We build cleaners for one of the big pool equipment brands, and they reopen the price with us every year. For next season they want a tracked cleaner for family pools that runs on nothing but the suction of the filter pump. Plan on 20,000 a year. It's a mid-range product: cost matters a lot, and every extra mould and part number will come up in the talks, but it has to last in chlorinated or salt water and full sun.

It hangs on 12 m of standard 38 mm pool hose. The pumps are 0.75 hp and up and give 5.6 to 8.8 m3/h at about 0.3 bar of suction. The brand supplies the hose and a regulator at the skimmer. I want at least 7 m/min on a level floor at the low end of that flow, in water down to 3 m, and it should go up the walls too. It must get over an 8 mm edge and swallow leaves and 8 mm gravel. It has to cover the pool by itself without repeating one loop, and never push at a wall for more than half a minute. The owner should be able to see dirt going through, check the speed by eye, and open it up to clear a jam with one screwdriver. People will haul it out full of water by the handle or the hose, so allow 60 N on either. For the carton, stay within 380 mm wide, 210 long and 240 high, and under 2.5 kg without hose.

We have our own moulding hall, toolroom, machine shop, sheet metal and assembly lines. Outside we use the usual suppliers for castings, rubber, springs, wire parts, extrusions, bearings, fasteners and printed film.

## Design

**What the water can give**

The only power is the pump's flow, so I start there. The low end is 5.6 m3/h. I assume that 15% of it slips in at the bearings and round the hose joint, because rubber seals would cost more friction than they save.

A plain paddle wheel is the cheap turbine, but it must let 8 mm gravel past fixed blades. An 8 mm gap along a 50 mm chamber is 400 mm2 of leak. With folding vanes I can hold the leaks past them to about 235 mm2. The pressure on a vane goes with the inverse square of that area, so the paddle wheel would keep a third of the torque at best. I take six vanes hinged in a grooved hub. Open, they reach 39.8 mm from the axis, in a chamber of 41 mm radius. Folded, they reach 27.2 mm and leave 13.8 mm for a stone. The chamber's close front wall and dome fold them on the way back.

Each radian sweeps (39.8² - 27.2²)/2 x 48.6 mm = 20.5 cm3. At 31 wheel rpm the track's middle line, at 42.4 mm radius, moves 2π x 0.0424 x 31 = 8.3 m/min. The gears are 12 to 24 teeth through an idler, then 12 to 68 inside the rear wheel. That is 11.3 to 1, so the turbine turns at 351 rpm. At 5.6 m3/h the flow left for the gaps gives about 0.06 N m, or 0.06 x 11.3 / 0.0424 = 16 N of pull before gear losses. At 7 m3/h it is 0.15 N m. I reckon that 0.3 bar draws about 5.6 m3/h through the stalled turbine, which gives 0.32 N m.

Stall sizes the teeth. The turbine pinion carries 0.32 / 0.006 = 53 N over 7.2 mm of face, about 30 MPa at the root, which acetal takes. If one track jams, both stop, since they are geared together, and the jammed shaft can get all 0.64 N m. Its end pinion then sees 107 N over 6.7 mm, about 65 MPa. That is close to what glass-filled polypropylene stands, so it stays open: before release the pinion needs a stronger material or a wider face.

One 15 mm wide idler drives two 7 mm gears that sit side by side on one axis, each on its own shaft. The same gear serves both shafts. Turbine, shafts and wheels run in open ball bearings with acetal races and glass balls, since everything is flooded and there is no grease.

**Turning away from walls without a sensor**

Something must turn the cleaner on a timer. Stopping one track is simplest, but then only the 12/68 drive of the other track turns it. Driving the stopped side backward through a 36-tooth sun adds 12/36 and makes the turn 2.9 times as fast. My three turns of 190, 285 and 460 degrees take 99 degrees of a timing cam that way. With a stopped track they would take 285 of its 360 degrees and leave hardly any straight travel. So I reverse.

The sun sits inside the 68-tooth ring on the same wheel hub, and the 14 mm pinion fits between them. The left shaft runs in a housing that swings on a ball by 1.34 degrees, which moves the pinion 4.2 mm from ring to sun. Six identical 32/12 gears on two shafts slow the turbine by 360 to 1, so the cam turns once in 61 s. The three turns add up to 935 degrees. Each cycle therefore ends 215 degrees off its start, and the next one takes a new path. The longest dwell is 104 degrees, or 18 s.

The cam can't be allowed to force the housing. With 360 to 1 behind it, a pinion that meets the sun tip on tip would break the gears. So the cam pushes through a link spring of 14 to 20 N, and a second spring returns the housing.

**A hose that doesn't tip it**

The axles are only 94 mm apart, but the tracks are 307 mm apart. A hose pulling fore and aft is what would lift an end, so the joint is free in that direction. A drum rocks 23 degrees each way on two trunnions, and a cone swivels on top of it. Sideways pull goes into the wide base. A ball joint would free both directions, but it needs a round socket in the hood and gives no better view of the water. The drum is clear polycarbonate, to let the owner see the dirt pass. The cone tapers from 38.6 to 35 mm, and the 38 mm cuff wedges on it.

**Keeping the suction on the floor**

Ten hinged skirts with rollers close the space under the chassis. A 24 mm roller that meets an edge lifts only if the push passes above its hinge. With the hinge 15.5 mm up and 38 mm behind the roller's axis, that holds up to edges of about 10.9 mm. The saddles of the hinge rods stand 10.5 mm above the floor. The skirts are acetal, which sinks, so they drop by themselves.

Two foam floats under the roof displace about 160 cm3, and two steel bars lie in the bottom tray. Together they are there to keep the cleaner upright as it sinks.

**Making it for a yearly price round**

At 20,000 a year nearly everything is injection moulded, and I save moulds by repeating parts: one hub for four wheels, one reduction gear six times, one skirt ten times. The shells are ABS with walls of about 2 to 2.5 mm, and their deep faces have 0.6 degrees of draft or more. The hood needs two slides, for its front windows and the handle. Gears, vanes and hubs are acetal. The drive shafts are ribbed rather than solid, so that they cool evenly. The tracks are TPU, moulded as closed loops. The short pins are cold-formed from 316 wire, the rods and weights are sawn from bar, and the badge is cut from film. Bearings, dowels, screws and inserts are bought. The two springs are coiled from 316 spring wire, since salt pool water pits the somewhat stronger 304. The link spring works hardest. Its 20 N on 0.9 mm wire, coiled to a mean diameter of 8.1 mm, make 8 x 20 x 8.1 / (π x 0.9³) = 566 MPa, or about 660 MPa with the curvature of the coil. That is 44% of the wire's strength, which I take as 1500 MPa. The springs are pressed solid once when they are made, so that they don't shorten later, and may then go to about 55%.

There are no cables. The only line is the hose.

Assembly works mostly from above into open seats. The right plate with its shaft goes on first, then the left shaft in its housing, the idler and the rotor, and the turbine cover closes over them. The reduction gears, cam and left plate follow, then the hood. From below comes the tray with skirts and weights, and last the wheels with their tracks. For a jam, two M4 screws reached from below free the hood and three more free the turbine cover. The vanes are then open to hand. Taking the rotor out also needs the left plate off, because the steering shaft runs into its hub.

**Against the brief**

- Size: met, within 380 x 210 x 240. 340 mm over the wheel buttons, 190 over the tracks, and 218 at the cone's highest tilt.
- Mass: met, at an estimated 2.0 kg against 2.5.
- Speed: to be tested. It makes 8.3 m/min at 5.6 m3/h if rolling drag, the drag of 12 m of hose and gear losses stay under 16 N. There is no governor, and at 8.8 m3/h it would run about twice as fast, so the regulator has to be set. A ring on one spoke lets the owner count wheel turns.
- 8 mm edge: to be tested. The skirts and saddles clear it, but 16 N of pull has to take the tracks over it.
- Debris: to be tested. The openings clear 8 mm gravel, with 10.5 mm at the saddles and 13.8 mm past folded vanes, but the flow has to lift it, and leaves have to pass between the vanes.
- Walls: to be tested. The suction under the skirts has to hold it there, and neither that force nor the grip is worked out yet.
- Coverage and half a minute at a wall: to be tested. The timing gives about 20 s, but only while the tracks slip and the turbine keeps turning. To turn within 30 s they must slip below about 34 N, so their grip has to be calculated. The turn angles assume a quarter of slip, so the cam's mould stays soft until first samples have run.
- 60 N lifts: to be tested. On the hose, the collar's two barbs see about 2.3 MPa, and the strips of collar below them bend at up to 30 MPa, about half of acetal's strength. The cuff's hold on the cone still needs a sum. On the handle, the pocket's lugs press up against the hood's bosses. The hood's two M4 screws take about 30 N each from the hose. The handle sits 70 mm behind them, and prying over the hood's front rests takes them to about 80 N each.
- 3 m depth: nothing needs sealing, but the floats' lift at depth is to be tested.
- Seeing the dirt: to be tested. The collar covers the drum's middle and leaves its two clear cheeks to look through.
- One screwdriver for a jam: met, with five M4 screws of one cross recess.
- Chlorine, salt and sun: to be tested, the springs first. Their 316 wire resists pitting better than 304, but it is the most highly stressed metal in the machine. ABS embrittles in sun and chlorine attacks acetal, so a UV-stable grade and acetal's life in pool water must be settled too.
- Cost: not costed. About 35 of the 45 made parts need moulds, and the 55 part numbers in all have to be priced before the talks.

The trade-off I like least is that the pinion shifts while it turns, and rides on tooth tips for a moment at every turn. Wear there decides the life of the left rear hub. At about 350 shifts an hour, that life has to be found before release.

design.py (build123d, millimetres) builds the pieces and their assembly, and ends with product, the parts list, where each made piece names the folder of its shop programs. Its other words: bodies: what moves as one, the first standing still; joins: how the copies of a body hold; joints: a tree, each at 0 in the pose drawn; couples: gears, screws, belts and cables; followers: pushed along until they touch; rolls: how it runs on the floor; springs: their two ends; order: each copy with the way it comes from, and how far; show: about six seconds of the product at work; along: threaded on before the wire is fixed; yearly: how many are made in a year; spec: the ratings, loads, sizes and flows of such a product; drives: what moves each axis. Part 1 of 3:

FILE: design.py
import functools
import math

from build123d import *

# A suction pool cleaner. x runs across, the badge faces -y, and the steering side (left) is +x.

DRAFT = 0.6
SLOPE = math.tan(math.radians(DRAFT))
PLAY = 0.2
ROD_LEAD = 0.5
LAND = 2.9  # the straight part of a moulded seat
GATE_SINK = 0.3  # a gate on a running face lies in a dimple

# Wheels; their heights count outward from the hub's inner face, at WHEEL_X
AXLE_Y, AXLE_Z, WHEEL_X = 47, 48, 138.5
FLANGE_R, FLANGE_FROM, FLANGE_TO = 45.5, 27.6, 29.8
INNER_FLANGE_R, INNER_FLANGE_FROM, INNER_FLANGE_TO = 46.5, 1, 2.8
SPOKES, SPOKE_HALF, SPOKE_FROM, SPOKE_FIELD = 5, 7, 20, 1.5
WINDOW_R, WINDOW_IN = 35, 20
MARKER_R, MARKER_D, MARKER_HOLE = 29, 11.6, 6
BOSS_D, BUTTON_D, BUTTON_FROM, BUTTON_TO = 29, 24, 29.3, 31.5
RIBS, RIB_ROOT, RIB_TIP, DRUM_BORE, LAND_R = 42, 38.3, 41.1, 36.4, 41.4
WEB_FROM, WEB_TO, CUP_R, CUP_TO = 9, 11, 26, 17
CATCHES, CATCH, CATCH_WIDTH, CATCH_AT = 5, 0.5, 8, 2
JOURNAL_D, WHEEL_BEARING_AT, LEDGE_AT, AXLE_BORE, BARB = 18, 16, 14, 10, 0.7

# Tracks
TRACK_FROM, TRACK_WIDTH, TRACK_ARCH, TRACK_RIB = 3, 24.4, 9, (2.4, 2)
BAND_IN, BAND_OUT, TOOTH_R, LUG_R = 41.2, 43.6, 38.8, AXLE_Z
LUGS, LUG_FOOT, LUG_TOP, LUG_JOG, TRACK_TEETH = 48, 5.4, 1.8, 3, 72

# Hood
WALL, SEAM = 2.5, 0.4
HOOD_FOOT, CREASE_Z, ARCH_Z, RAIL_Z = 58, 131.5, 84, 53.5
# Plans of the wall and of the deck: z, half width, front, rear, radius of front and rear, corner radius
WALL_PLANS = [(48, 138.1, -89, 88.6, 3000, 17), (93, 136.7, -87.4, 86.3, 2000, 17), (CREASE_Z, 134.5, -83.8, 82.6, 1150, 17)]
DECK_PLANS = [(137, 130, -79.3, 76.5, 1000, 19), (141.3, 122, -74.3, 70, 850, 22), (144.6, 96, -68.5, 64, 750, 16), (147, 60, -56, 50, 700, 10)]
FLARE_X, FLARE_R = 138.2, 45.6
HUMP_TOP, HUMP_CROWN, HUMP_BLEND = 163, 900, 2
HUMP_FACETS = [  # three corners each
    [(48, -59.5, 159.5), (50.5, 58.5, 159.5), (62, 58.5, 148)],  # side
    [(48, -59.5, 159.5), (0, -60.5, 160), (44.5, -73.5, 145)],  # front
    [(48, -59.5, 159.5), (59.5, -59.5, 148), (44.5, -73.5, 145)],  # front corner
    [(50.5, 58.5, 159.5), (0, 58.5, 160.5), (46, 77.5, 135)],  # rear
    [(50.5, 58.5, 159.5), (62, 58.5, 148), (46, 77.5, 135)],  # rear corner
]
GULLY = [(41, 35, 162.5), (47, 30, 158), (57.5, 29, 156.5), (80.5, 26.5, 131.8)]  # y, half width, floor

# Front and rear trim; outlines are (x, z) of the half at +x
NOSE, NOSE_Y, NOSE_LEAN, NOSE_RISE = [(46, 141), (52.5, 131), (28.5, 106.5)], -83.8, 7.5, 5.5
BADGE, BADGE_SINK, BADGE_THICK = [(43.5, 137.7), (48, 131.3), (26.7, 110.3)], 0.6, 0.5
GRILLE, GRILLE_RIBS = [(52.9, 130.8), (116, 130.8), (99.5, 111.5), (75, 110), (70, 105), (27.6, 105)], (122.5, 114)
GRILLE_BEVEL = 1
GRILLE_FLANGE = [(49, 129), (55, 129), (55, 130.3), (114.5, 130.3), (113.2, 129), (118, 129), (101, 109), (76.5, 107.5), (71, 102.5), (24, 102.5)]
GRILLE_SCREWS, GRILLE_EAR_Z, EAR = [(60, -69), (90, -67.5)], 119, 2.3
PANEL = [(105, HOOD_FOOT), (92.5, 83), (79.5, 83), (70.5, 74.5)]
PANEL_SINK, PANEL_BEVEL, PANEL_CORNER = 1.2, 3, 3
STREAK, STREAK_DEPTH = [(48, 106), (96.5, 118), (108, 129)], 2.4
HANDLE_Z, HANDLE_H, HANDLE_TOP, HANDLE_BOTTOM, HANDLE_CORNER, HANDLE_RIM = 111.3, 19, 45.5, 42.5, 4.5, 3.9
POCKET_FLOOR, POCKET_SCREW, POCKET_EAR_Z = 52, (53, 66), 118
FLOAT, FLOAT_PEGS, HOOD_BOSS_D = (48, 84, 22), 22, 11
VENT, VENT_X = (4, 1.5), 12

# Hose joint; it stands right of the middle, above the turbine, and its heights count from its pivot
PIVOT_X, PIVOT_Y, PIVOT_Z, HOSE_TILT, TILT_LIMIT = -5, -9, 158, 10, 23
DRUM_R, DRUM_HALF, DRUM_WALL, DRUM_FLAT, TRUNNION_D, TRUNNION_X = 25.5, 34, 2.2, 7, 8, 39
OPENING, RECESS, RECESS_DEPTH = (70, 54), (88, 63), 1.2
NECK_D, NECK_TOP, BORE_D = 43, 12.4, 34
COLLAR_D, COLLAR_TOP, BARB_Z, BARB_HALF, COLLAR_BARB = 47.4, 18, 10, 9, 0.8
CONE_BASE_D, CONE_TIP_D, CONE_TOP, CONE_RINGS, RING_PITCH = 38.6, 35, 57.5, 4, 7.8  # the 38 mm bore of a pool hose's cuff wedges on it
RING_HEIGHT, SCALLOP, SCALLOP_AT = 0.2, (1, 3), 220
WASHER, WASHER_D, CONE_FLANGE, WELD_STEP, DRUM_WINDOW = 1, NECK_D - 0.6, 2.2, 1.2, (42, 34)
SEAT_SCREW, SEAT_EAR_Z, OUTLET_Y, OUTLET_Z = (22, 36), 149, -21, 126

# Wheel drive, module 1
PINION, IDLER, DRIVE_GEAR, RING, SUN, BACKLASH = 12, 53, 24, 68, 36, 0.22
GEAR_X, FACE, IDLER_FACE, IDLER_HUB, GEAR_COLLAR = -40.6, 7, 15, 0.8, 1.5
PIN_LENGTH, PIN_TO, HOUSING_R = 30, -33, 11.7
SPLINE_D, SPLINE_RIB, PINION_FROM, PINION_TO = 10, 2.8, 138.3, 146.2
INNER_BEARING, OUTER_BEARING = 8.7, 132.3  # from the far face of a shaft's gear, and from the robot's middle
JOINT_Z = 78  # between chassis and turbine cover; the turbine, the idler and the countershaft lie in it
DRIVE = (AXLE_Y - (RING - PINION) / 2, AXLE_Z)
IDLER_AT = (DRIVE[0] - math.sqrt((IDLER + DRIVE_GEAR) ** 2 / 4 - (JOINT_Z - AXLE_Z) ** 2), JOINT_Z)

# Turbine
TURBINE = (IDLER_AT[0] - (PINION + IDLER) / 2, JOINT_Z)  # y, z
CHAMBER_R, RETURN_R, DOME_R, CHAMBER_X, CHAMBER_WALL = 41, 30, 38.4, 25.2, 2.2
ROTOR_HALF, ROTOR_END, ROTOR_WEB, ROTOR_BEARING, ROTOR_SHOULDER_R = 24.3, 42.8, 2.4, 27.6, 8.6
VANES, VANE_ROOT_R, VANE_BEAD, VANE_THICK, VANE_NECK = 6, 19, 5.8, 2, 4
VANE_R, VANE_SWEEP, VANE_LEAN, VANE_FOLD, VANE_EDGE = 20, 52, 20, 60, (2.8, 1.5)
SHAFT_D, SHAFT_FROM, SHAFT_TO = 6, 9, 134

# Chassis
BODY_X, PLATE_WALL, PLATE_R = 135.5, 2.5, 42.5
FLOOR_Z, FLOOR, FLOOR_Y, RIM_Y = 33, 2.2, (-57, 48), 85
FLOOR_TOP, PLATE_OUT = FLOOR_Z + FLOOR, BODY_X + PLATE_WALL
PILLARS, PILLAR_D, PILLAR_TOP, PILLAR_RECESS = [(-94, -4), (94, -4)], 19.6, 116, 1.2
PLATE_SCREWS = [(-71, 51), (-18, 40), (71, 51)]  # y, z
COVER_SCREWS, COVER_EAR = [(PIVOT_X, -74.3), (26.9, -5), (PIN_TO - PIN_LENGTH - 5.5, IDLER_AT[0])], 3
INLET_SCREW_X, TRAY_HALF, INLET_Z, NOZZLE = (-112, -48, 48, 112), 27.6, 24.5, (36, 22)
WEIGHT, WEIGHT_X = (50, 20, 6), 68
TENON_Y, TENON, RAIL_PROPS, RAIL_SCREW, RAIL_EAR_Z = 84.2, (3.6, 3), (-70, 0), (70, 68), 54.4
DRAINS = [(range(-16, 73, 8), 31, 46), (range(-96, -47, 8), -55, -40), (range(40, 73, 8), -55, -40)]  # x of each slot, y from and to

# Skirts; their hinges lie so low that a leading roller lifts over an edge of 10 mm
SKIRTS, SKIRT_PITCH, SKIRT_MIDDLE, SKIRT_Y, SKIRT_Z, SKIRT_ROD = 5, 53.5, -4, 24, 15.5, 4
SKIRT_WIDTH, KNUCKLE_WIDTH, SKIRT_DROP, SKIRT_LIFT = 53.1, 20.4, 20, 18
HINGE_D, HINGE_WIDTH, HORN, SADDLE = 7.8, 50, (7, 2.2), (3, 5)
ROLLER_Y, ROLLER_D, ROLLER_WIDTH, ROLLER_PIN = 62, 24, 15.8, (4, 50)
GUARD_LIP, GUARD_CORNER = 22, 2.2  # degrees above the rollers' axis, and radius

# Steering, module 1
REDUCER, STAGES, STACK_X, STACK_STEP, STACK_FACE, STACK_LENGTH = 32, 6, 31.2, 7, 5.6, 13.6
COUNTER = (TURBINE[0] - (PINION + REDUCER) / 2, JOINT_Z)
COUNTER_FROM, COUNTER_LENGTH = 22.5, 60
BRACKET_X, BRACKET_FOOT, BRACKET_SCREWS = 80.7, 47, [(90.2, -60), (90.2, -49)]
BRACKET_WALL, BRACKET_EYE_R, BRACKET_EYE_PLAY = 3, 13.5, 0.3
CAM_X, CAM_FACE, CAM_R, CAM_JOURNAL, CAM_SLEEVE = 116.5, 7, 29, 13, 18.6
CAM_RISE, CAM_FALL, CAM_RAMPS, CAM_PHASE = 13, 4, 7, -45  # degrees; with the play of fork and gears, the ramps add 7 to a lobe's flat
TURNS, GRIP = (190, 285, 460), 0.75  # of the cleaner; its tracks slip by a quarter while it turns
RUNS = (0.22, 0.45, 0.33)  # shares of the straight runs; with these and the odd turns its path doesn't close
FOLLOWER_AT, FOLLOWER_R, FOLLOWER_PIN, PIN_HEAD = -47, 4.5, (4, 15), (7, 1.2)
FORK_X, FORK_AT, FORK_WIDTH, FORK_SWING, FORK_STOP, POST_D, EYE_LENGTH = 128.6, (20, 77), 8, 10, (41, 69.5), 7, 13.4
# The left pinion's way from ring to sun falls by 15 degrees, nearly square to the teeth's force: they push it out with a tenth of their load.
BALL_X, BALL_R, SLIDER_R, SLIDER_X, SHIFT_SLOPE = -35.6, 12.4, 12.6, (124, 137.8), 15
SPRING_D, SPRING_WIRE, SPRING_PEG = 9, 0.9, (6.6, 2.4)
SPRING_Y, SPRING_Z, SPRING_COILS, SPRING_FITTED, SPRING_FREE = 40, 49, 12, 24, 38.5  # 13 N fitted, 17 N on a lobe
LINK_COILS, LINK_FITTED, LINK_FREE = 8, 16, 26.5  # 14 N fitted, 20 N if the pinion is blocked

# Bought parts
SCREW, LONG_SCREW = (2.9, 9.5), (3.5, 13)
MACHINE_SCREW, INSERT = (4, 10), (5, 8)  # ISO 7045 M4 in inserts, where the owner opens it
SHAFT_BEARING, WHEEL_BEARING = (10, 19, 5), (15, 24, 5)  # 6800 and 6802
TURBINE_BEARING = WHEEL_BEARING
PIVOT_WASHER = (4.3, 9, 0.8)  # ISO 7089 M4


# ---------------------------------------------------------------- planes, sketches and features

def polar(r, degrees, about=(0, 0)):
    return (about[0] + r * math.cos(math.radians(degrees)), about[1] + r * math.sin(math.radians(degrees)))


def heading(a, b):
    return math.degrees(math.atan2(b[1] - a[1], b[0] - a[0]))


def level(z):
    return Plane.XY.offset(z)


def across(x, y=0, z=0):
    """A sketch plane in y and z, whose normal is +x."""
    return Plane((x, y, z), (0, 1, 0), (1, 0, 0))


def front(y):
    """A sketch plane in x and z, whose normal is -y."""
    return Plane((0, y, 0), (1, 0, 0), (0, -1, 0))


def outline(points, plane=Plane.XY):
    """A sketch through corners (u, v); an entry [(u, v)] is a point on an arc between its neighbours."""
    edges, count = [], len(points)
    for k, a in enumerate(points):
        if not isinstance(a, list):
            b = points[(k + 1) % count]
            edges.append(Edge.make_three_point_arc(a, b[0], points[(k + 2) % count]) if isinstance(b, list) else Edge.make_line(a, b))
    face = Face(Wire(edges))
    return (face if face.normal_at().Z > 0 else -face).moved(plane.location)


def both_sides(half):
    """An outline from its half at +u."""
    return [*half, *((-u, v) for u, v in reversed(half))]


def oblong(w, h, r=0.0, at=(0, 0)):
    """The corners of a rectangle, rounded by r."""
    points = []
    for k, (su, sv) in enumerate(((1, 1), (-1, 1), (-1, -1), (1, -1))):
        c = (at[0] + su * (w / 2 - r), at[1] + sv * (h / 2 - r))
        points += [polar(r, 90 * k, c), [polar(r, 90 * k + 45, c)], polar(r, 90 * k + 90, c)] if r else [c]
    return points


def rounded(w, h, r=0.0, at=(0, 0)):
    """A rectangle as a function of how far its outline is moved outward."""
    return lambda d: oblong(w + 2 * d, h + 2 * d, r and r + d, at)


def grown(points, by):
    """A polygon moved outward."""
    ring = list(zip(points, points[1:] + points[:1]))
    way, out = by * math.copysign(1, sum(a[0] * b[1] - a[1] * b[0] for a, b in ring)), []
    for (a, b), (_, c) in zip(ring[-1:] + ring[:-1], ring):
        m, n = polar(1, heading(a, b) - 90), polar(1, heading(b, c) - 90)
        k = way / (1 + m[0] * n[0] + m[1] * n[1])
        out.append((b[0] + k * (m[0] + n[0]), b[1] + k * (m[1] + n[1])))
    return out


def softened(points, r):
    """A polygon with its corners rounded."""
    out = []
    for a, b, c in zip(points[-1:] + points[:-1], points, points[1:] + points[:1]):
        way = heading(a, b)
        turn = math.remainder(heading(b, c) - way, 360)
        side = math.copysign(90, turn)
        centre = polar(r, way + side, polar(-r * math.tan(math.radians(abs(turn) / 2)), way, b))
        out += [polar(r, way - side, centre), [polar(r, way - side + turn / 2, centre)], polar(r, way - side + turn, centre)]
    return out


def turned(points, plane=Plane.XY):
    """For revolve: the sketch of a half section (radius, height), and the plane's normal as its axis."""
    return outline(points, Plane.XZ).moved(plane.location), Axis(plane.origin, plane.z_dir)


def tapered(shape, start, end, plane=Plane.XY, slope=SLOPE):
    """For loft: the two sketches of an extrusion that narrows by its draft; shape(d) gives the outline moved outward by d."""
    return [outline(shape(0), plane.offset(start)), outline(shape(-slope * abs(end - start)), plane.offset(end))]


def spun(points, plane=Plane.XY):
    return Solid.revolve(outline(points, Plane.XZ), 360, Axis.Z).moved(plane.location)


def ruled(*sketches):
    return Solid.make_loft([sketch.outer_wire() for sketch in sketches], ruled=True)


def prism(points, start, end, plane=Plane.XY):
    return Solid.extrude(outline(points, plane.offset(start)), plane.z_dir * (end - start))


def drafted(shape, start, end, plane=Plane.XY, slope=SLOPE):
    return ruled(*tapered(shape, start, end, plane, slope))


def both_ways(shape, half):
    """An extrusion that has draft each way from its middle."""
    end = outline(shape(-SLOPE * half))
    return ruled(end.moved(Pos(0, 0, -half)), outline(shape(0)), end.moved(Pos(0, 0, half)))


def block(x0, x1, y0, y1, z0, z1):
    return Solid.make_box(abs(x1 - x0), abs(y1 - y0), abs(z1 - z0), Plane((min(x0, x1), min(y0, y1), min(z0, z1))))


def rib(x0, x1, y0, y1, start, end, plane=Plane.XY, slope=SLOPE):
    """A block that narrows by its draft from start to end."""
    return drafted(rounded(abs(x1 - x0), abs(y1 - y0), at=((x0 + x1) / 2, (y0 + y1) / 2)), start, end, plane, slope)


def peg(d, start, end, at=(0, 0), plane=Plane.XY, slope=SLOPE):
    """A round boss or cored hole, d across at start, that narrows by its draft toward end."""
    return spun([(0, start), (d / 2, start), (d / 2 - slope * abs(end - start), end), (0, end)]).moved(plane.location * Pos(*at))


def barrel(d, half, at=(0, 0), slope=SLOPE):
    """A round boss or hole that has draft each way from its middle."""
    r = d / 2
    return spun([(0, -half), (r - slope * half, -half), (r, 0), (r - slope * half, half), (0, half)]).moved(Pos(*at))


def pilot(screw, start, end, at=(0, 0)):
    """The cored hole of a thread-forming screw."""
    return peg(round(0.8 * screw[0] + 0.1, 1), start, end, at)


def insert_seat(mouth, way, at):
    """The hole for a heat-set M4 insert, 1 deeper than it, with a lead-in."""
    r, floor = INSERT[0] / 2 - 0.02, mouth + way * (INSERT[1] + 1)
    return spun([(0, mouth), (r + 0.3, mouth), (r, mouth + way * 0.4), (r, floor), (0, floor)]).moved(Pos(*at))


def clearance(screw, start, end, at=(0, 0)):
    return peg(screw[0] + 2 * PLAY, start, end, at, slope=0)


def socket(d, mouth, floor, plane=Plane.XY, grip=LAND):
    """A blind hole for a steel pin: a lead-in and a drafted throat, then straight to its floor."""
    way = math.copysign(1, floor - mouth)
    r, wide = d / 2, d / 2 + SLOPE * (abs(floor - mouth) - grip)
    return spun([(0, mouth), (wide + 0.4, mouth), (wide, mouth + way * 0.5), (r, floor - way * grip), (r, floor), (0, floor)], plane)


def dimple(r, z, d):
    """The recess round a gate d across, at radius r in a face that looks up."""
    return peg(d + 0.9, z + 0.1, z - GATE_SINK, (r, 0), slope=0.6)


def pair(shape):
    return [shape, shape.mirror(Plane.YZ)]


def trimmed(solid, facets, inside, t=0.0):
    """What lies before each facet and its mirror image, as seen from the point inside, less t."""
    for corners in facets:
        for side in (1, -1):
            a, b, c = (Vector(side * x, y, z) for x, y, z in corners)
            n = (b - a).cross(c - a).normalized()
            n = n if n.dot(a - Vector(inside)) > 0 else -n
            if side > 0 or abs(n.X) > 1e-6:
                solid = solid.cut(Solid.make_box(900, 900, 300).moved(Plane(a - n * t, z_dir=n).location * Pos(-450, -450)))
    return solid


# ---------------------------------------------------------------- hood; t is the depth inside its skin

def plan(z, half, fore, aft, bow, corner, t=0.0):
    """A level section of the hood: bowed front and rear, straight sides, round corners."""
    half, bow, corner, points = half - t, bow - t, corner - t, []
    for way, end in ((1, aft - t), (-1, -fore - t)):
        turn = math.degrees(math.asin((half - corner) / (bow - corner)))
        c = (half - corner, end - bow + (bow - corner) * math.cos(math.radians(turn)))
        a, m, b = polar(corner, 0, c), polar(corner, 45 - turn / 2, c), polar(corner, 90 - turn, c)
        row = [a, m, b, (0, end), (-b[0], b[1]), (-m[0], m[1]), (-a[0], a[1])]
        points += [[(way * u, way * v)] if k % 2 else (way * u, way * v) for k, (u, v) in enumerate(row)]
    return outline(points, level(z))


def crease(t):
    return plan(CREASE_Z - 0.6 * t, *WALL_PLANS[-1][1:], t)


@functools.cache
def walls(t=0.0):
    with BuildPart() as body:
        loft([*(plan(*row, t) for row in WALL_PLANS[:-1]), crease(t)])
    return body.solid()


def crown(t):
    """The flat dome that tops the hump."""
    r, top, reach = HUMP_CROWN - t, HUMP_TOP - t, 120
    rim, half_way = ((x, top - r + math.sqrt(r * r - x * x)) for x in (reach, reach / 2))
    return spun([(0, CREASE_Z - 10), (reach, CREASE_Z - 10), rim, [half_way], (0, top)])


def hump(t):
    with BuildPart() as body:
        add(trimmed(crown(t) & block(-72, 72, -74, 77.5 - 1.4 * t, 126, 180), HUMP_FACETS, (0, 0, 140), t))
        if not t:
            fillet([edge for edge in body.edges() if edge.bounding_box().min.Z > 155], HUMP_BLEND)
    return body.solid()


def badge_plane(sink=0.0, lean=NOSE_LEAN):
    """The leaning face of the badge's frame; its sketch axes are x and, nearly, z."""
    lean = math.radians(lean)
    normal, up = Vector(0, -math.cos(lean), math.sin(lean)), Vector(0, math.sin(lean), math.cos(lean))
    return Plane(Vector(0, NOSE_Y, NOSE[0][1]) - up * NOSE[0][1] - normal * sink, (1, 0, 0), normal)


def nose(t):
    """The face and the root of the badge's frame. Its hollow stands nearly upright, so that the core can leave it."""
    (a, az), (b, bz), (c, cz) = NOSE
    if t:
        return [outline(both_sides([(a - 1.4, az - t), (b - t, bz - 0.7), (b - t + 0.6, cz)]), badge_plane(t + 0.1, 1.5)),
                outline(both_sides([(a - 3.4, az + NOSE_RISE - t - 1.7), (b + 0.5, bz + 2.4), (b + 1.1, cz)]), badge_plane(16, 1.5))]
    return [outline(both_sides(NOSE), badge_plane()), outline(both_sides([(a - 2, az + NOSE_RISE), (b + 3.5, bz + 5), (c, cz - 1)]), badge_plane(16))]


def gully(t):
    """The sections of the shallow channel that runs down the hump's back."""
    drops = (t, t, 1.1 * t, 1.5 * t)
    return [outline(both_sides([(w + t / 2, z - drop), (w + t / 2 + 15, z - drop + 12)]), front(y)) for (y, w, z), drop in zip(GULLY, drops)]


def streak(t):
    """The set-back band round the handle, whose lower edge is a chamfer."""
    corners = [(0, STREAK[0][1]), *STREAK]
    chamfers = [[(a[0], 84, a[1]), (b[0], 84, b[1]), (a[0], 94, a[1] - 13)] for a, b in zip(corners, corners[1:])]
    wedge = trimmed(block(-115, 115, 68, 92, 92, 142), chamfers, (0, 84, 140), -t)
    low, high = ((z, half + 20, fore, aft - STREAK_DEPTH, bow, corner) for z, half, fore, aft, bow, corner in WALL_PLANS[1:])
    above = [b + (b - a) * (150 - high[0]) / (high[0] - low[0]) for a, b in zip(low[1:4], high[1:4])]
    return wedge.cut(ruled(plan(90, *low[1:], t), plan(150, *above, 1000, high[-1], t)))


def handle_outline(by):
    """The handle's opening, moved outward, as a function of a further offset."""
    r = HANDLE_CORNER
    lean = math.degrees(math.atan((HANDLE_TOP - HANDLE_BOTTOM) / (HANDLE_H - 2 * r)))
    corners = [(HANDLE_TOP - r, 1, -lean, 90), (r - HANDLE_TOP, 1, 90, 180 + lean), (r - HANDLE_BOTTOM, -1, 180 + lean, 270), (HANDLE_BOTTOM - r, -1, 270, 360 - lean)]

    def shape(d):
        arcs = [((x, HANDLE_Z + up * (HANDLE_H / 2 - r)), r + by + d, a, b) for x, up, a, b in corners]
        return [p for c, radius, a, b in arcs for p in (polar(radius, a, c), [polar(radius, (a + b) / 2, c)], polar(radius, b, c))]
    return shape


def handle_rim():
    face = [(0, 83.6, 124), (50, 83, 124), (0, 87.2, 98)]
    return trimmed(drafted(handle_outline(HANDLE_RIM), -76, -90, front(0), 0.04), [face], (0, 0, HANDLE_Z))


def hood_body(t=0.0):
    """The hood as a solid; with t, the room that a wall of t leaves."""
    with BuildPart() as body:
        add(walls(t))
        loft([crease(t), *(plan(z - 0.95 * t, *row, t / 2) for z, *row in DECK_PLANS)])
        add(hump(t))
        loft(gully(t), ruled=True, mode=Mode.SUBTRACT)
        add(streak(t), mode=Mode.SUBTRACT)
        loft(nose(t), ruled=True)
    return body.part


def plate_outline(d):
    """A side plate: two discs round the axles, joined above and below."""
    r, top = PLATE_R + d, ARCH_Z + d
    dip = AXLE_Y - math.sqrt(r * r - (top - AXLE_Z) ** 2)
    return [(AXLE_Y, AXLE_Z - r), [(AXLE_Y + r, AXLE_Z)], (dip, top), (-dip, top), [(-AXLE_Y - r, AXLE_Z)], (-AXLE_Y, AXLE_Z - r)]


def panel_outline(d, below=2.5):
    """The front panel, moved outward, with its slanted ends drawn on below the hood's foot."""
    return grown(both_sides([(PANEL[0][0] + below / 2, HOOD_FOOT - below), *PANEL[1:]]), d)


@functools.cache
def hood_under():
    """All that lies under the hood's lower edge, with the notch for the front panel and the arches for the side plates."""
    with BuildPart() as under:
        extrude(outline(oblong(400, 400)), HOOD_FOOT)
        extrude(outline(softened(panel_outline(0, 8), PANEL_CORNER), front(-60)), 140)
        add(pair(ruled(*(outline(plate_outline(d), across(x)) for x, d in ((112, -7), (BODY_X - 1, 0.3), (200, 0.3))))))
    return under.part


SEAT_CUPS = [(s * SEAT_SCREW[0], k * SEAT_SCREW[1]) for s in (1, -1) for k in (1, -1)]
HOOD_BOSSES = [  # x, y and foot
    *((s * x, y, GRILLE_EAR_Z) for s in (1, -1) for x, y in GRILLE_SCREWS),
    *((s * POCKET_SCREW[0], POCKET_SCREW[1], POCKET_EAR_Z) for s in (1, -1)),
    *((PIVOT_X + x, PIVOT_Y + y, SEAT_EAR_Z) for x, y in SEAT_CUPS),
]
HOOD_BOSS_FOOT = PILLAR_TOP - PILLAR_RECESS


def trunnion_seats(plane):
    return peg(TRUNNION_D + 2 * PLAY, -TRUNNION_X - 2 * PLAY, TRUNNION_X + 2 * PLAY, plane=plane, slope=0)


@functools.cache
def hood_room():
    """The room under the hood, less its pad, bosses and pegs."""
    room = hood_body(WALL)

    def roof(x, y):
        return max(p.Z for p, _ in room.find_intersection_points(Axis((x, y, 100), (0, 0, 1))))

    vents = [rib(x - VENT[0] / 2, x + VENT[0] / 2, -70, 50, PIVOT_Z, PIVOT_Z + VENT[1], slope=0.1) for x in (PIVOT_X - VENT_X, PIVOT_X + VENT_X)]
    with BuildPart() as inside:
        add(room)
        # The pad that the drum seat is screwed to; two grooves across it let the air out when the cleaner is sunk
        add(drafted(rounded(99, 90, at=(PIVOT_X / 2, PIVOT_Y)), HUMP_TOP + 7, PIVOT_Z, slope=0.1).cut(*vents), mode=Mode.SUBTRACT)
        # Screw bosses, cored nearly to the roof
        for x, y, foot in HOOD_BOSSES:
            add(peg(2.3 * SCREW[0] + 0.6, roof(x, y) + 8, foot, (x, y)), mode=Mode.SUBTRACT)
            add(pilot(SCREW, foot - 1, min(roof(x, y) - 1.5, foot + 20), (x, y)))
        # A boss for an insert over each pillar, between two hollow pegs for the float
        for at in PILLARS:
            add(peg(HOOD_BOSS_D, 150, HOOD_BOSS_FOOT, at), mode=Mode.SUBTRACT)
            add([insert_seat(HOOD_BOSS_FOOT, 1, at), peg(INSERT[0] - 0.4, HOOD_BOSS_FOOT, roof(*at) - 1.5, at)])
        with Locations(*PILLARS), GridLocations(0, 2 * FLOAT_PEGS, 1, 2):
            add(peg(9.6, 150, PILLAR_TOP + 4), mode=Mode.SUBTRACT)
            add(peg(5.8, PILLAR_TOP, 141))
        add(trunnion_seats(across(PIVOT_X, PIVOT_Y, PIVOT_Z)))
    return inside.part


def on_wall(x, z):
    """A point of the hood's front wall."""
    return Vector(x, min(p.Y for p, _ in walls().find_intersection_points(Axis((x, 0, z), (0, 1, 0)))), z)


def panel_recess():
    """The front panel lies back from the hood's skin, and a bevel leads down to it: round each of its two horns, and between them."""
    foot, outer, inner, (x, z) = PANEL
    a, b, c = (on_wall(*at) for at in (foot, outer, (x, z)))
    normal = (b - a).cross(c - a).normalized()
    face = Plane(a, Vector(0, 0, 1).cross(normal), normal)
    face = face.shift_origin(face.from_local_coords((-foot[0], -foot[1], 0)))
    horn = [panel_outline(0, 14)[0], outer, inner, (2 * x - inner[0], 2 * z - inner[1]), (2 * x - inner[0], HOOD_FOOT - 14)]
    steps = [(depth, PANEL_BEVEL * (1 - depth / PANEL_SINK)) for depth in (PANEL_SINK + 0.4, -1)]
    with BuildPart() as recess:
        loft([outline([(y - 3, HOOD_FOOT - 12), (y + steps[0][0], HOOD_FOOT - 12), *((y + depth, z + by) for depth, by in steps)], across(u))
              for u in (-x - 8, 0, x + 8) for y in [on_wall(u, z).Y]])
        add(pair(ruled(*(outline(softened(grown(horn, by), PANEL_CORNER + by), face.offset(-depth)) for depth, by in steps))))
    return recess.part


def grille_bevel():
    """The chamfer along the outer and lower edges of a grille's window."""
    (inner, low), (outer, high) = GRILLE[-1], GRILLE[1]
    a, b, c = on_wall(inner, low), on_wall(outer, low), on_wall(outer, high)
    normal = (b - a).cross(c - a)

    def section(by, depth):
        corners = [GRILLE[0], (outer + by, high), (GRILLE[2][0] + by / 2, GRILLE[2][1] - by), *((x + by / 2, z - by) for x, z in GRILLE[3:])]
        return Face(Wire.make_polygon([(x, a.Y + depth - (normal.X * (x - a.X) + normal.Z * (z - a.Z)) / normal.Y, z) for x, z in corners]))

    return ruled(section(0.3 + 2 * GRILLE_BEVEL, -2.4), section(-0.1, 2.4))


def make_hood():
    flare = [(0, 112), (FLARE_R - 6.5, 112), (FLARE_R, FLARE_X - 0.3), (FLARE_R - 4, FLARE_X), (0, FLARE_X)]
    cap = [(0, OPENING[0] / 2 - 1), (6.8, OPENING[0] / 2 - 1), (6.8, TRUNNION_X), [(5.9, TRUNNION_X + 1.7)], (4, TRUNNION_X + 2.4), (0, TRUNNION_X + 2.6)]
    recess = rounded(RECESS[0] + 2, RECESS[1] + 2, 9, (0, PIVOT_Y))
    opening = rounded(OPENING[0] + SEAM, OPENING[1] + SEAM, 3, (PIVOT_X, PIVOT_Y))
    with BuildPart() as hood:
        add(hood_body())
        add(handle_rim())
        # Flared wheel arches
        add([arch for y in (-AXLE_Y, AXLE_Y) for arch in pair(spun(flare, across(0, y, AXLE_Z)) & block(0, 150, -99, 99, AXLE_Z + 2, 99))])
        # The recess round the drum, with a cap over each trunnion
        add(drafted(recess, HUMP_TOP + 0.5, PIVOT_Z, slope=0.45).cut(crown(RECESS_DEPTH)), mode=Mode.SUBTRACT)
        with Locations((PIVOT_X, PIVOT_Y, PIVOT_Z)):
            add(pair(spun(cap, across(0))))
        # Windows for drum, handle and grilles, and the badge's recess
        loft(tapered(opening, PIVOT_Z + 14, PIVOT_Z - 8), ruled=True, mode=Mode.SUBTRACT)
        loft(tapered(handle_outline(0.3), -92, -74, front(0), 0.02), ruled=True, mode=Mode.SUBTRACT)
        add(pair(drafted(lambda d: grown(GRILLE, d + 0.3), 92, 73.3, front(0), 0.02)), mode=Mode.SUBTRACT)
        add([*pair(grille_bevel()), panel_recess()], mode=Mode.SUBTRACT)
        loft([outline(grown(both_sides(BADGE), 0.5), badge_plane(-1)), outline(both_sides(BADGE), badge_plane(BADGE_SINK))], ruled=True, mode=Mode.SUBTRACT)
        # Hollow it, and trim its lower edge
        add(hood_room(), mode=Mode.SUBTRACT)
        add(hood_under(), mode=Mode.SUBTRACT)
    return hood.part


BADGE_OUTLINE = grown([(u, v - BADGE[1][1]) for u, v in both_sides(BADGE)], -PLAY)


def make_badge():
    with BuildPart() as badge:
        extrude(outline(BADGE_OUTLINE), BADGE_THICK)
    return badge.part


def fascia(t):
    """The top of the hood's wall, straightened."""
    return ruled(*(plan(*row, t) for row in WALL_PLANS[1:]))


def through_front(points):
    """An outline (x, z) drawn through the hood's front wall."""
    return prism(points, 60, 95, front(0))


def ear(x, y, z, root, way):
    """A flat lug that runs along y from root, under a boss whose foot is at z; its screw slot is open toward its tip."""
    tip, slot = y + way * 4.5, SCREW[0] + 2 * PLAY
    lug = rib(x - 5.5, x + 5.5, z - EAR, z + 0.08, -root, -tip, front(0))
    return lug.cut(rib(x - slot / 2 - 0.1, x + slot / 2 + 0.1, z - 4, z + 2, -tip - way, -y + way * slot / 2, front(0)))


def grille_grooves():
    """The hollows behind the ribs."""
    field = fascia(3.1) & through_front(grown(GRILLE, -2.4))
    return [field & drafted(rounded(200, 4.2, at=(70, z)), 70, 88, front(0), 0.09) for z in GRILLE_RIBS]


def make_grille_left():
    with BuildPart() as grille:
        # A bowed plate behind the hood's window
        extrude(outline(GRILLE_FLANGE, front(-60)), 35)
        add(fascia(WALL + 0.1), mode=Mode.INTERSECT)
        # Ribs that stand in the window
        for z in GRILLE_RIBS:
            add(fascia(0.3) & drafted(rounded(200, 7.6, at=(70, z)), 72, 88, front(0), 0.21) & through_front(grown(GRILLE, -0.3)))
        add([fascia(WALL + 2.1), *grille_grooves()], mode=Mode.SUBTRACT)
        # Screw lugs
        add([ear(x, y, GRILLE_EAR_Z, y - 14, 1) & fascia(WALL + 1) for x, y in GRILLE_SCREWS])
    return grille.part


def make_grille_right():
    with BuildPart() as grille:
        add(make_grille_left())
        mirror(about=Plane.YZ, mode=Mode.REPLACE)
    return grille.part


def pocket_mouth():
    """All behind the leaning rim of the handle pocket."""
    return prism([(74, 138), (80.6, 88), (130, 88), (130, 138)], -100, 100, across(0))


def pocket_hollow():
    return drafted(handle_outline(0.4), -84, -POCKET_FLOOR - 2, front(0), 0.035)


def make_handle_pocket():
    x, y = POCKET_SCREW
    with BuildPart() as pocket:
        loft(tapered(handle_outline(2.4), -84, -POCKET_FLOOR, front(0), 0.035), ruled=True)
        # A screw lug on each side
        add(pair(ear(x, y, POCKET_EAR_Z, 82, -1)) + pair(rib(x - 13, x - 3, POCKET_EAR_Z - EAR, POCKET_EAR_Z + 0.08, -82, 4.5 - y, front(0))))
        add([pocket_hollow(), pocket_mouth()], mode=Mode.SUBTRACT)
    return pocket.part


def make_float():
    """It is pushed onto the hood's pegs, and a pillar's top holds it there."""
    width, length, height = FLOAT
    with BuildPart() as foam:
        loft(tapered(rounded(width, length, 6), 0, height, slope=0.03), ruled=True)
        add(peg(HOOD_BOSS_D + 0.4, height, 0), mode=Mode.SUBTRACT)
        with GridLocations(0, 2 * FLOAT_PEGS, 1, 2):
            add(peg(8.6, height, 0), mode=Mode.SUBTRACT)
    return foam.part


RAIL_TOP, RAIL_BACK = HOOD_FOOT - SEAM, TENON_Y - TENON[0] / 2
RAIL_MIDDLE = (RAIL_Z + RAIL_TOP) / 2


def rail(way):
    """The bar under the hood's front (way -1) or rear edge, with a tenon for each side plate and a lug for a screw."""
    _, _, fore, aft, bow, _ = WALL_PLANS[0]
    reach, end, tip = (aft if way > 0 else -fore) - 0.25, BODY_X - 0.15, AXLE_Y + FLARE_R - 2
    x = 121
    y = reach - x * x / (2 * bow)
    with BuildPart() as bar:
        extrude(outline([(end, RAIL_BACK), (end, tip), (x, y), [(0, reach)], (-x, y), (-end, tip), (-end, RAIL_BACK)], level(RAIL_Z - 1)), 7)
        add(rib(-140, 140, RAIL_Z, RAIL_TOP, -RAIL_BACK, -95, front(0)), mode=Mode.INTERSECT)
        loft(tapered(rounded(2 * (PLATE_OUT - PLAY), TENON[1], at=(0, RAIL_MIDDLE)), -RAIL_BACK, -RAIL_BACK - TENON[0], front(0)), ruled=True)
        add(ear(way * RAIL_SCREW[0], RAIL_SCREW[1], RAIL_EAR_Z + EAR, RAIL_BACK + 1, -1))
    return bar.part.moved(Rot(0, 0, 90 - 90 * way))


def make_front_panel():
    with BuildPart() as panel:
        # The lap behind the hood's edge
        extrude(outline(panel_outline(2.5), front(-70)), 25)
        add(walls(WALL + 0.2), mode=Mode.INTERSECT)
        add([walls(WALL + 1.7), block(-120, 120, -99, 0, 0, HOOD_FOOT - 1)], mode=Mode.SUBTRACT)
        # The skin, cored from behind, and the rail; the hood's recess runs on through both
        add((through_front(softened(panel_outline(-SEAM, 3.5), PANEL_CORNER)) & walls(0.5)).cut(walls(WALL + 0.5)))
        add(through_front(panel_outline(-3.5)) & walls(PANEL_SINK + 2.2), mode=Mode.SUBTRACT)
        add(rail(-1))
        add(panel_recess().cut(walls(PANEL_SINK)), mode=Mode.SUBTRACT)
    return panel.part


def make_rear_rail():
    with BuildPart() as bar:
        add(rail(1))
    return bar.part


# ---------------------------------------------------------------- gear sketches

def teeth(count, tip=0.8, root=1.25, thin=BACKLASH / 2, inner=False):
    """Involute teeth of module 1 and 20 degrees, one on +u; for a ring the outline of its gaps."""
    pitch, pressure = count / 2, math.radians(20)
    base = pitch * math.cos(pressure)
    low, high = (pitch - tip, pitch + root) if inner else (pitch - root, pitch + tip)

    def half(r):
        a = math.acos(base / max(r, base))
        return math.degrees((math.pi / 2 + (thin if inner else -thin)) / count + math.tan(pressure) - pressure - math.tan(a) + a)

    start, points = max(low, base), []
    flank = [start, (start + high) / 2, high]
    for k in range(count):
        turn = 360 * k / count
        up, down = ([polar(r, turn + way * half(r)) for r in flank] for way in (-1, 1))
        foot = [[polar(low, turn + way * half(low))] if low < base - 0.05 else [] for way in (-1, 1)]
        points += [*foot[0], up[0], [up[1]], up[2], down[2], [down[1]], down[0], *foot[1]]
    return points


def pinion_teeth(d=0.0):
    return teeth(PINION, 1 + d, 1.25 - d, BACKLASH / 2 - 2 * d)


def tooth_lead(end, way):
    """For revolve: the chamfer that leads a pinion's teeth into their mate."""
    tip = PINION / 2 + 1
    return turned([(tip - 1, end), (tip + 0.3, end), (tip + 0.3, end - way * 1.3)])


def cross(d=0.0):
    """The section of a drive shaft: four ribs within a circle."""
    r, w = SPLINE_D / 2 - 0.1 + d, SPLINE_RIB / 2 + d
    a = math.degrees(math.asin((w - 0.1) / r))
    return [p for k in range(0, 360, 90) for p in (polar(r, k - a), [polar(r, k)], polar(r, k + a), polar(w * math.sqrt(2), k + 45))]


# ---------------------------------------------------------------- wheels and tracks

CUPS = [polar(CUP_R, 90 + 360 * k / SPOKES) for k in range(1, SPOKES)]  # under each spoke but the marker's
WHEEL_BEARING_TO = WHEEL_BEARING_AT + WHEEL_BEARING[2]


def sprocket(d):
    root, tip = 1.5 + d, 0.8 + d  # half widths of a rib
    section = ((RIB_ROOT + d, -root), (RIB_TIP + d, -tip), (RIB_TIP + d, tip), (RIB_ROOT + d, root))
    return [polar(side, 360 * k / RIBS + 90, polar(r, 360 * k / RIBS)) for k in range(RIBS) for r, side in section]


def catch_notches():
    """The gaps in the hub's lip, one under each catch."""
    notch = block(LAND_R - 0.5, LAND_R + 3, -CATCH_WIDTH / 2 - PLAY, CATCH_WIDTH / 2 + PLAY, -1, CATCH_AT)
    return [notch.moved(place) for place in PolarLocations(0, CATCHES, 180 / CATCHES)]


def make_wheel_hub():
    """The track's sprocket. Its inner side has a ring for forward and a sun for reverse; one tool serves all four."""
    seat, journal, ring = WHEEL_BEARING[1] / 2, JOURNAL_D / 2, RING / 2
    catch = [(LAND_R - 1, CATCH_AT), (LAND_R + CATCH, CATCH_AT), (LAND_R + CATCH, CATCH_AT + 0.15), (LAND_R - 0.15, INNER_FLANGE_TO - 0.05), (LAND_R - 1, INNER_FLANGE_TO - 0.05)]
    with BuildPart() as hub:
        revolve(*turned([
            # lip and land for the inner flange
            (ring + 2.2, 0), (LAND_R + 1.3, 0), (LAND_R + 1.3, INNER_FLANGE_FROM), (LAND_R, INNER_FLANGE_FROM),
            (LAND_R, INNER_FLANGE_TO - 0.3), (LAND_R - 0.3, INNER_FLANGE_TO), (DRUM_BORE + 1, INNER_FLANGE_TO), (DRUM_BORE + 1, WEB_TO),
            # seat for the outer ring of a 6802 bearing
            (seat + 2.3, WEB_TO), (seat + 2.2, WHEEL_BEARING_TO), (seat + 0.4, WHEEL_BEARING_TO), (seat - 0.03, WHEEL_BEARING_TO - 0.5),
            (seat - 0.03, WHEEL_BEARING_AT), (seat - 1.1, WHEEL_BEARING_AT), (seat - 1.2, WEB_TO),
            # plain journal and web
            (journal + PLAY, WEB_TO), (journal + PLAY, 1.6), (journal + 0.6, 1), (journal + 2.2, 1), (journal + 2.4, WEB_FROM), (ring + 1.5, WEB_FROM), (ring + 1.5, 1)]))
        # Catches for the inner flange
        add(catch_notches(), mode=Mode.SUBTRACT)
        with PolarLocations(0, CATCHES, 180 / CATCHES):
            add(spun(catch) & block(0, 50, -CATCH_WIDTH / 2, CATCH_WIDTH / 2, 0, WEB_FROM))
        # Cups for the cover's screws
        with Locations(*CUPS):
            add(peg(10, WEB_TO, CUP_TO))
            add([peg(6.6, WEB_FROM, CUP_TO - 2), clearance(SCREW, WEB_FROM, CUP_TO)], mode=Mode.SUBTRACT)
        # The ribbed drum
        add(drafted(sprocket, INNER_FLANGE_TO, FLANGE_FROM).cut(peg(2 * DRUM_BORE, FLANGE_FROM, 0)))
        # Ring and sun
        with BuildSketch(level(1)):
            Circle(ring + 2.2)
            add(outline(teeth(RING, 0.7, inner=True)), mode=Mode.SUBTRACT)
        extrude(amount=WEB_FROM - 0.5)
        add(prism(teeth(SUN), 1, WEB_FROM + 0.5).moved(Rot(0, 0, SUN_TURN)).cut(peg(SUN - 6.4, 0, WEB_TO, slope=0.025)))
    return hub.part


def window(d):
    """One of the five windows of a wheel, round +u."""
    r, w, floor, half = WINDOW_R + d, SPOKE_HALF - d, WINDOW_IN - d, math.radians(180 / SPOKES)
    tip = polar(r, 180 / SPOKES - math.degrees(math.asin(w / r)))
    foot = floor * math.tan(half) - (w + 0.6) / math.cos(half)
    return [(floor, -foot), (tip[0], -tip[1]), [(r, 0)], tip, (floor, foot)]


def star(d, short=0.0):
    """The sunk field that runs from the boss out along the spokes."""
    w, floor, end, half = SPOKE_HALF - 3.3 + d, WINDOW_IN - 3.4 + d, WINDOW_R - short + d, math.radians(180 / SPOKES)
    root = (floor - (w + 0.6) * math.sin(half)) / math.cos(half)
    arm = ((root, -w - 0.6), (end, -w), (end, w), (root, w + 0.6))
    return [polar(side, 180 + 360 * k / SPOKES, polar(r, 90 + 360 * k / SPOKES)) for k in range(SPOKES) for r, side in arm]

def make_wheel_cover():
    top, field, under, hole = FLANGE_TO, FLANGE_TO - SPOKE_FIELD, FLANGE_TO - 3.2, MARKER_HOLE / 2
    pad = both_sides([(0.8, 18), (2.9, 21.5), (2.7, WINDOW_R - 0.9)])
    with BuildPart() as cover:
        # Flange with a rounded rim, and a spigot that enters the hub
        revolve(*turned([(0, SPOKE_FROM), (DRUM_BORE - 0.55, SPOKE_FROM), (DRUM_BORE - 0.35, FLANGE_FROM), (FLANGE_R, FLANGE_FROM),
                         (FLANGE_R - 0.05, top - 0.6), [(FLANGE_R - 0.25, top - 0.2)], (FLANGE_R - 0.7, top), (0, top)]))
        # The spokes are cored from behind
        loft(tapered(lambda d: star(d + 1.2, 2.4), SPOKE_FROM, under, slope=0.03), ruled=True, mode=Mode.SUBTRACT)
        with PolarLocations(0, SPOKES, 90 + 180 / SPOKES):
            add(ruled(*(outline(window(d), level(z)) for z, d in ((SPOKE_FROM, -0.55), (top - 0.6, -0.3), (top, 0.2)))), mode=Mode.SUBTRACT)
        # The sunk star, and a pointed pad on four of the spokes
        loft(tapered(star, top, field, slope=0.2), ruled=True, mode=Mode.SUBTRACT)
        with PolarLocations(0, SPOKES - 1, 360 / SPOKES, 360 - 360 / SPOKES):
            add(drafted(lambda d: grown(pad, d), field, top - 0.5, slope=0.3))
        # The boss round the button, and behind it a collar that keeps the bearing in the hub
        add([peg(BOSS_D, field, top + 1.2, slope=0.15), peg(WHEEL_BEARING[1] + 0.6, under, WHEEL_BEARING_TO + 0.1, slope=0.025)])
        add([peg(BUTTON_D + 1, top + 1.2, BUTTON_FROM - PLAY), peg(WHEEL_BEARING[1] - 2.5, top, SPOKE_FROM, slope=0.025)], mode=Mode.SUBTRACT)
        # The marker ring by which the wheel's turns are counted
        with Locations((0, MARKER_R)):
            add([peg(MARKER_D, field, top + 0.8, slope=0.15), peg(MARKER_HOLE + 5, under, SPOKE_FROM)])
            add(spun([(0, SPOKE_FROM), (hole - 0.15, SPOKE_FROM), (hole, top + 0.2), (hole + 0.6, top + 0.8), (0, top + 0.8)]), mode=Mode.SUBTRACT)
        # Screw bosses
        with Locations(*CUPS):
            add(peg(6.4, under, CUP_TO))
            add(pilot(SCREW, CUP_TO, under - 0.2), mode=Mode.SUBTRACT)
    return cover.part


def make_inner_flange():
    """It lies against the hub's lip, and the hub's catches snap into its rebate."""
    with BuildPart() as flange:
        with BuildSketch(level(INNER_FLANGE_FROM)):
            Circle(INNER_FLANGE_R)
            Circle(LAND_R + 0.05, mode=Mode.SUBTRACT)
        extrude(amount=INNER_FLANGE_TO - INNER_FLANGE_FROM)
        with BuildSketch(level(CATCH_AT - 0.05)):
            Circle(LAND_R + CATCH + PLAY)
        extrude(amount=INNER_FLANGE_TO - INNER_FLANGE_FROM, mode=Mode.SUBTRACT)
        chamfer(flange.edges().filter_by(GeomType.CIRCLE).group_by(Axis.Z)[-1].sort_by(SortBy.RADIUS)[-1], 0.4)
    return flange.part


BARB_CREST = LEDGE_AT - 0.05 - (BARB + 0.1) * math.tan(math.radians(30))  # its back slopes by 30 degrees, and doesn't lock


def make_wheel_button():
    """Its ribs bear on the bearing's inner ring, and its two prongs snap behind a ledge in the axle. A pull of 30 to 50 N on the wheel frees it."""
    rim, r, top = BUTTON_D / 2, AXLE_BORE / 2 - 0.1, BUTTON_TO
    barb, tip, back = AXLE_BORE / 2 + BARB, LEDGE_AT - 3.4, r - 2.1
    with BuildPart() as button:
        # A dished head with a raised rim
        revolve(*turned([(0, BUTTON_FROM), (rim, BUTTON_FROM), (rim - 0.1, top - 0.4), (rim - 0.5, top), (rim - 1.2, top), (rim - 1.7, top - 0.5), (0, top - 0.3)]))
        # Ribs and prongs
        loft(tapered(rounded(2, WHEEL_BEARING[0] + 2.4), BUTTON_FROM, WHEEL_BEARING_TO), ruled=True)
        loft(tapered(rounded(1.8, 2 * r - PLAY), WHEEL_BEARING_TO, LEDGE_AT + 1), ruled=True)
        stem = spun([(0, BUTTON_FROM), (r, BUTTON_FROM), (r, LEDGE_AT - 0.05), (barb, BARB_CREST), (barb, BARB_CREST - 0.5), (r - 0.4, tip), (0, tip)])
        add(pair(stem & rib(back, 20, -3, 3, BUTTON_FROM, 0)))
    return button.part


ARCH_R = (AXLE_Y ** 2 + TRACK_ARCH ** 2) / (2 * TRACK_ARCH)
ARCH_TURN = math.degrees(math.asin(AXLE_Y / ARCH_R))
# The teeth have one pitch all round the band's middle line, which is that of the hubs' ribs.
BAND_R = (BAND_IN + BAND_OUT) / 2
WRAP = math.radians(180 - ARCH_TURN) * BAND_R
TRACK_LENGTH = 2 * (AXLE_Y + WRAP + math.radians(ARCH_TURN) * (ARCH_R + BAND_R))
TRACK_PITCH, LUG_PITCH = TRACK_LENGTH / TRACK_TEETH, TRACK_LENGTH / LUGS


def on_track(s, r, along=0.0):
    """The point at radius r, s round the band from the middle of its lower run, and along further."""
    s = math.remainder(s, TRACK_LENGTH)
    way, past = math.copysign(1, s), abs(s) - AXLE_Y
    if past < 0:
        c, turn = (s, 0), -90
    elif past < WRAP:
        c, turn = (way * AXLE_Y, 0), way * math.degrees(past / BAND_R) - 90
    else:
        turn = 90 - way * math.degrees((TRACK_LENGTH / 2 - abs(s)) / (ARCH_R + BAND_R))
        c = polar(ARCH_R, turn, (0, TRACK_ARCH - ARCH_R))
    return polar(along, turn + 90, polar(r, turn, c))


def track_loop(r):
    return [(AXLE_Y, -r), [(AXLE_Y + r, 0)], polar(r, 90 - ARCH_TURN, (AXLE_Y, 0)), [(0, r + TRACK_ARCH)],
            polar(r, 90 + ARCH_TURN, (-AXLE_Y, 0)), [(-AXLE_Y - r, 0)], (-AXLE_Y, -r)]


def make_track():
    """A toothed band with zigzag lugs and a low middle rib. It is moulded round, and drawn as it lies, with its slack top run arched"""
    jogs = [(0, 0), (0.24, 0), (0.41, 1), (0.59, 1), (0.76, 0), (1, 0)]  # share of the width, share of the jog
    foot, crest = (BAND_OUT - 0.9, LUG_FOOT / 2 + 0.3), (LUG_R - 0.06, LUG_TOP / 2)
    section = [(foot[0], -foot[1]), (crest[0], -crest[1]), crest, foot]

    def lug(s):
        return ruled(*(outline([on_track(s, r, a + (jog - 0.5) * LUG_JOG) for r, a in section], level(part * TRACK_WIDTH)) for part, jog in jogs))

    def tooth(s):
        return lambda d: [on_track(s, r, a) for r, a in ((BAND_IN + 0.6, -2.2 - d), (TOOTH_R - d, -0.9 - d), (TOOTH_R - d, 0.9 + d), (BAND_IN + 0.6, 2.2 + d))]

    with BuildPart() as track:
        extrude(outline(track_loop(BAND_OUT)), TRACK_WIDTH)
        extrude(outline(track_loop(BAND_OUT + TRACK_RIB[1]), level(TRACK_WIDTH / 2)), TRACK_RIB[0] / 2, both=True)
        with Locations((0, 0, TRACK_WIDTH / 2)):
            add(both_ways(lambda d: track_loop(BAND_IN - d), TRACK_WIDTH / 2), mode=Mode.SUBTRACT)
            add([both_ways(tooth((k + 0.5) * TRACK_PITCH), TRACK_WIDTH / 2) for k in range(TRACK_TEETH)])
        add([lug(k * LUG_PITCH) for k in range(LUGS)])
    return track.part


# ---------------------------------------------------------------- hose joint

def drum_body(t=0.0):
    """A barrel with domed ends, waisted on top between two round cheeks; t is the depth inside its skin."""
    r, end, edge = DRUM_R - t, DRUM_HALF - t, 3.5 - t
    corner = (r - edge, end - 1 - edge)
    half = [(r, corner[1]), [polar(edge, 45, corner)], polar(edge, 86, corner), [(r / 2, end - 0.25)], (0, end)]
    other = [[(p[0][0], -p[0][1])] if isinstance(p, list) else (p[0], -p[1]) for p in reversed(half)]
    waist = both_sides([(COLLAR_D / 2 + 0.5 + t, DRUM_FLAT - t), (COLLAR_D / 2 + 3.2 + t, DRUM_R + 1)])
    with BuildPart() as drum:
        revolve(*turned(other + half, across(0)))
        extrude(outline(waist, front(0)), DRUM_R + 4, both=True, mode=Mode.SUBTRACT)
    return drum.solid()


def trunnions():
    r = TRUNNION_D / 2
    return pair(spun([(0, DRUM_HALF - 1), (r, DRUM_HALF - 1), (r, TRUNNION_X - 0.6), (r - 0.5, TRUNNION_X), (0, TRUNNION_X)], across(0)))


def slab(z0, z1):
    return block(-50, 50, -50, 50, z0, z1)


def make_drum_top():
    r = NECK_D / 2
    barb = spun([(r - 1, BARB_Z), (r + COLLAR_BARB, BARB_Z), (r + COLLAR_BARB, BARB_Z + 0.4), (r - 0.3, BARB_Z + 2), (r - 1, BARB_Z + 2)])
    with BuildPart() as top:
        add([drum_body(), *trunnions()])
        # The neck, with a barb in front and one behind for the collar
        add(peg(NECK_D, DRUM_FLAT, NECK_TOP))
        add(barb & block(-BARB_HALF, BARB_HALF, -NECK_D, NECK_D, 0, NECK_TOP))
        add([drum_body(DRUM_WALL), peg(NECK_D - 2 * DRUM_WALL, DRUM_FLAT - 3, NECK_TOP - DRUM_WALL), peg(BORE_D, 0, NECK_TOP + 1)], mode=Mode.SUBTRACT)
        split(bisect_by=Plane.XY, keep=Keep.TOP)
        # A step that locates the halves for welding
        add(drum_body(DRUM_WALL / 2) & slab(-1, WELD_STEP), mode=Mode.SUBTRACT)
    return top.part


def make_drum_bottom():
    with BuildPart() as bottom:
        add([drum_body(), *trunnions()])
        split(bisect_by=Plane.XY, keep=Keep.BOTTOM)
        # The lip for the top's step, and the window that takes the water
        add(drum_body(DRUM_WALL / 2 + 0.03) & slab(-1, WELD_STEP))
        add(drum_body(DRUM_WALL), mode=Mode.SUBTRACT)
        loft(tapered(rounded(*DRUM_WINDOW, 6), -30, -8), ruled=True, mode=Mode.SUBTRACT)
    return bottom.part


def make_thrust_washer():
    with BuildPart() as washer:
        with BuildSketch():
            Circle(WASHER_D / 2)
            Circle(BORE_D / 2, mode=Mode.SUBTRACT)
        extrude(amount=WASHER)
    return washer.part


CONE_FOOT, CONE_FLANGE_R = NECK_TOP + WASHER, NECK_D / 2 - 0.45


def make_hose_cone():
    def radius(z):
        return (CONE_BASE_D + (CONE_TIP_D - CONE_BASE_D) * (z - COLLAR_TOP) / (CONE_TOP - COLLAR_TOP)) / 2

    heights = [CONE_TOP - k * RING_PITCH for k in range(CONE_RINGS, 0, -1)]
    rings = [p for z in heights for p in ((radius(z - 0.5), z - 0.5), [(radius(z) + RING_HEIGHT, z)], (radius(z + 0.5), z + 0.5))]
    shoulder = CONE_FOOT + CONE_FLANGE
    flange = [(BORE_D / 2 + 0.3, CONE_FOOT), (CONE_FLANGE_R, CONE_FOOT), (CONE_FLANGE_R - 0.05, shoulder), (CONE_BASE_D / 2 + 0.05, shoulder)]
    tip = [(radius(CONE_TOP - 0.5), CONE_TOP - 0.5), (CONE_TIP_D / 2 - 0.5, CONE_TOP), (CONE_TIP_D / 2 - 2, CONE_TOP)]
    with BuildPart() as cone:
        revolve(*turned([*flange, (CONE_BASE_D / 2, COLLAR_TOP), *rings, *tip]))
        # A small scallop in the rim
        (depth, height), rim = SCALLOP, CONE_TIP_D / 2
        with PolarLocations(0, 1, SCALLOP_AT):
            add(prism([(rim - depth, CONE_TOP), (rim + depth, CONE_TOP), (rim + depth, CONE_TOP - 2 * height)], -rim, rim, front(0)), mode=Mode.SUBTRACT)
    return cone.part


def collar_slots():
    return [rib(-BARB_HALF - 1, BARB_HALF + 1, BARB_Z - 0.25, BARB_Z + 2.3, way * 26, way * 15, front(0)) for way in (1, -1)]


def make_swivel_collar():
    """Its lip keeps the cone's flange on the washer, free to turn."""
    r, neck, bore = COLLAR_D / 2, NECK_D / 2, CONE_BASE_D / 2 + 0.3
    foot, lip = DRUM_FLAT + 0.1, CONE_FOOT + CONE_FLANGE + 0.3
    with BuildPart() as collar:
        revolve(*turned([(neck + 0.6, foot), (r, foot), (r - 0.15, COLLAR_TOP - 0.7), (r - 0.8, COLLAR_TOP),
                         (bore + 0.05, COLLAR_TOP), (bore, lip), (neck + 0.05, lip), (neck + 0.15, foot + 0.7)]))
        add(collar_slots(), mode=Mode.SUBTRACT)
    return collar.part


OUTLET_AFT, SPIGOT_END, CUP_FLOOR = TURBINE[0] + CHAMBER_R - 0.5, OUTLET_Z - PIVOT_Z - 7, SEAT_EAR_Z - PIVOT_Z


def outlet(t):
    """The plan of the duct between turbine cover and drum seat, t inside, about the hose joint's centre."""
    return rounded(2 * (CHAMBER_X - 0.5 - t), OUTLET_AFT - OUTLET_Y - 2 * t, at=(0, (OUTLET_AFT + OUTLET_Y) / 2 - PIVOT_Y))


def trough(t):
    r, end = DRUM_R + 0.4 + t, DRUM_HALF + 0.7 + t
    return peg(2 * r, -50, 50, plane=across(0), slope=0) & rib(-end, end, -40, 40, 0, -40)


def seat_hollow():
    cups = [hole for at in SEAT_CUPS for hole in (peg(8, 0, CUP_FLOOR, at), clearance(SCREW, 0, CUP_FLOOR - 2, at))]
    return [trough(0), drafted(outlet(2.2), -15, SPIGOT_END), trunnion_seats(across(0)), *cups]


def make_drum_seat():
    """A half-round trough under the drum, whose spigot slides into the turbine cover."""
    end = TRUNNION_X + 2
    with BuildPart() as seat:
        add(trough(2))
        loft(tapered(outlet(0.05), -15, SPIGOT_END), ruled=True)
        # The lower halves of the trunnions' bearings
        add(peg(TRUNNION_D + 4.4, -end, end, plane=across(0), slope=0) & rib(-end, end, -9, 9, 0, -9))
        # Four cups on tabs, for the hood's bosses
        for x, y in SEAT_CUPS:
            add([peg(12, 0, CUP_FLOOR - 2, (x, y)), rib(x - 5, x + 5, math.copysign(DRUM_R, y), y, 0, -2.4)])
        add(seat_hollow(), mode=Mode.SUBTRACT)
    return seat.part


# ---------------------------------------------------------------- chassis

INLET_Y = TURBINE[0] + CHAMBER_R - NOZZLE[1] / 2 - 3.2
INLET_SCREWS = [(x, SKIRT_MIDDLE) for x in INLET_SCREW_X]
RAIL_SCREWS = [(RAIL_SCREW[0], way * RAIL_SCREW[1]) for way in (-1, 1)]
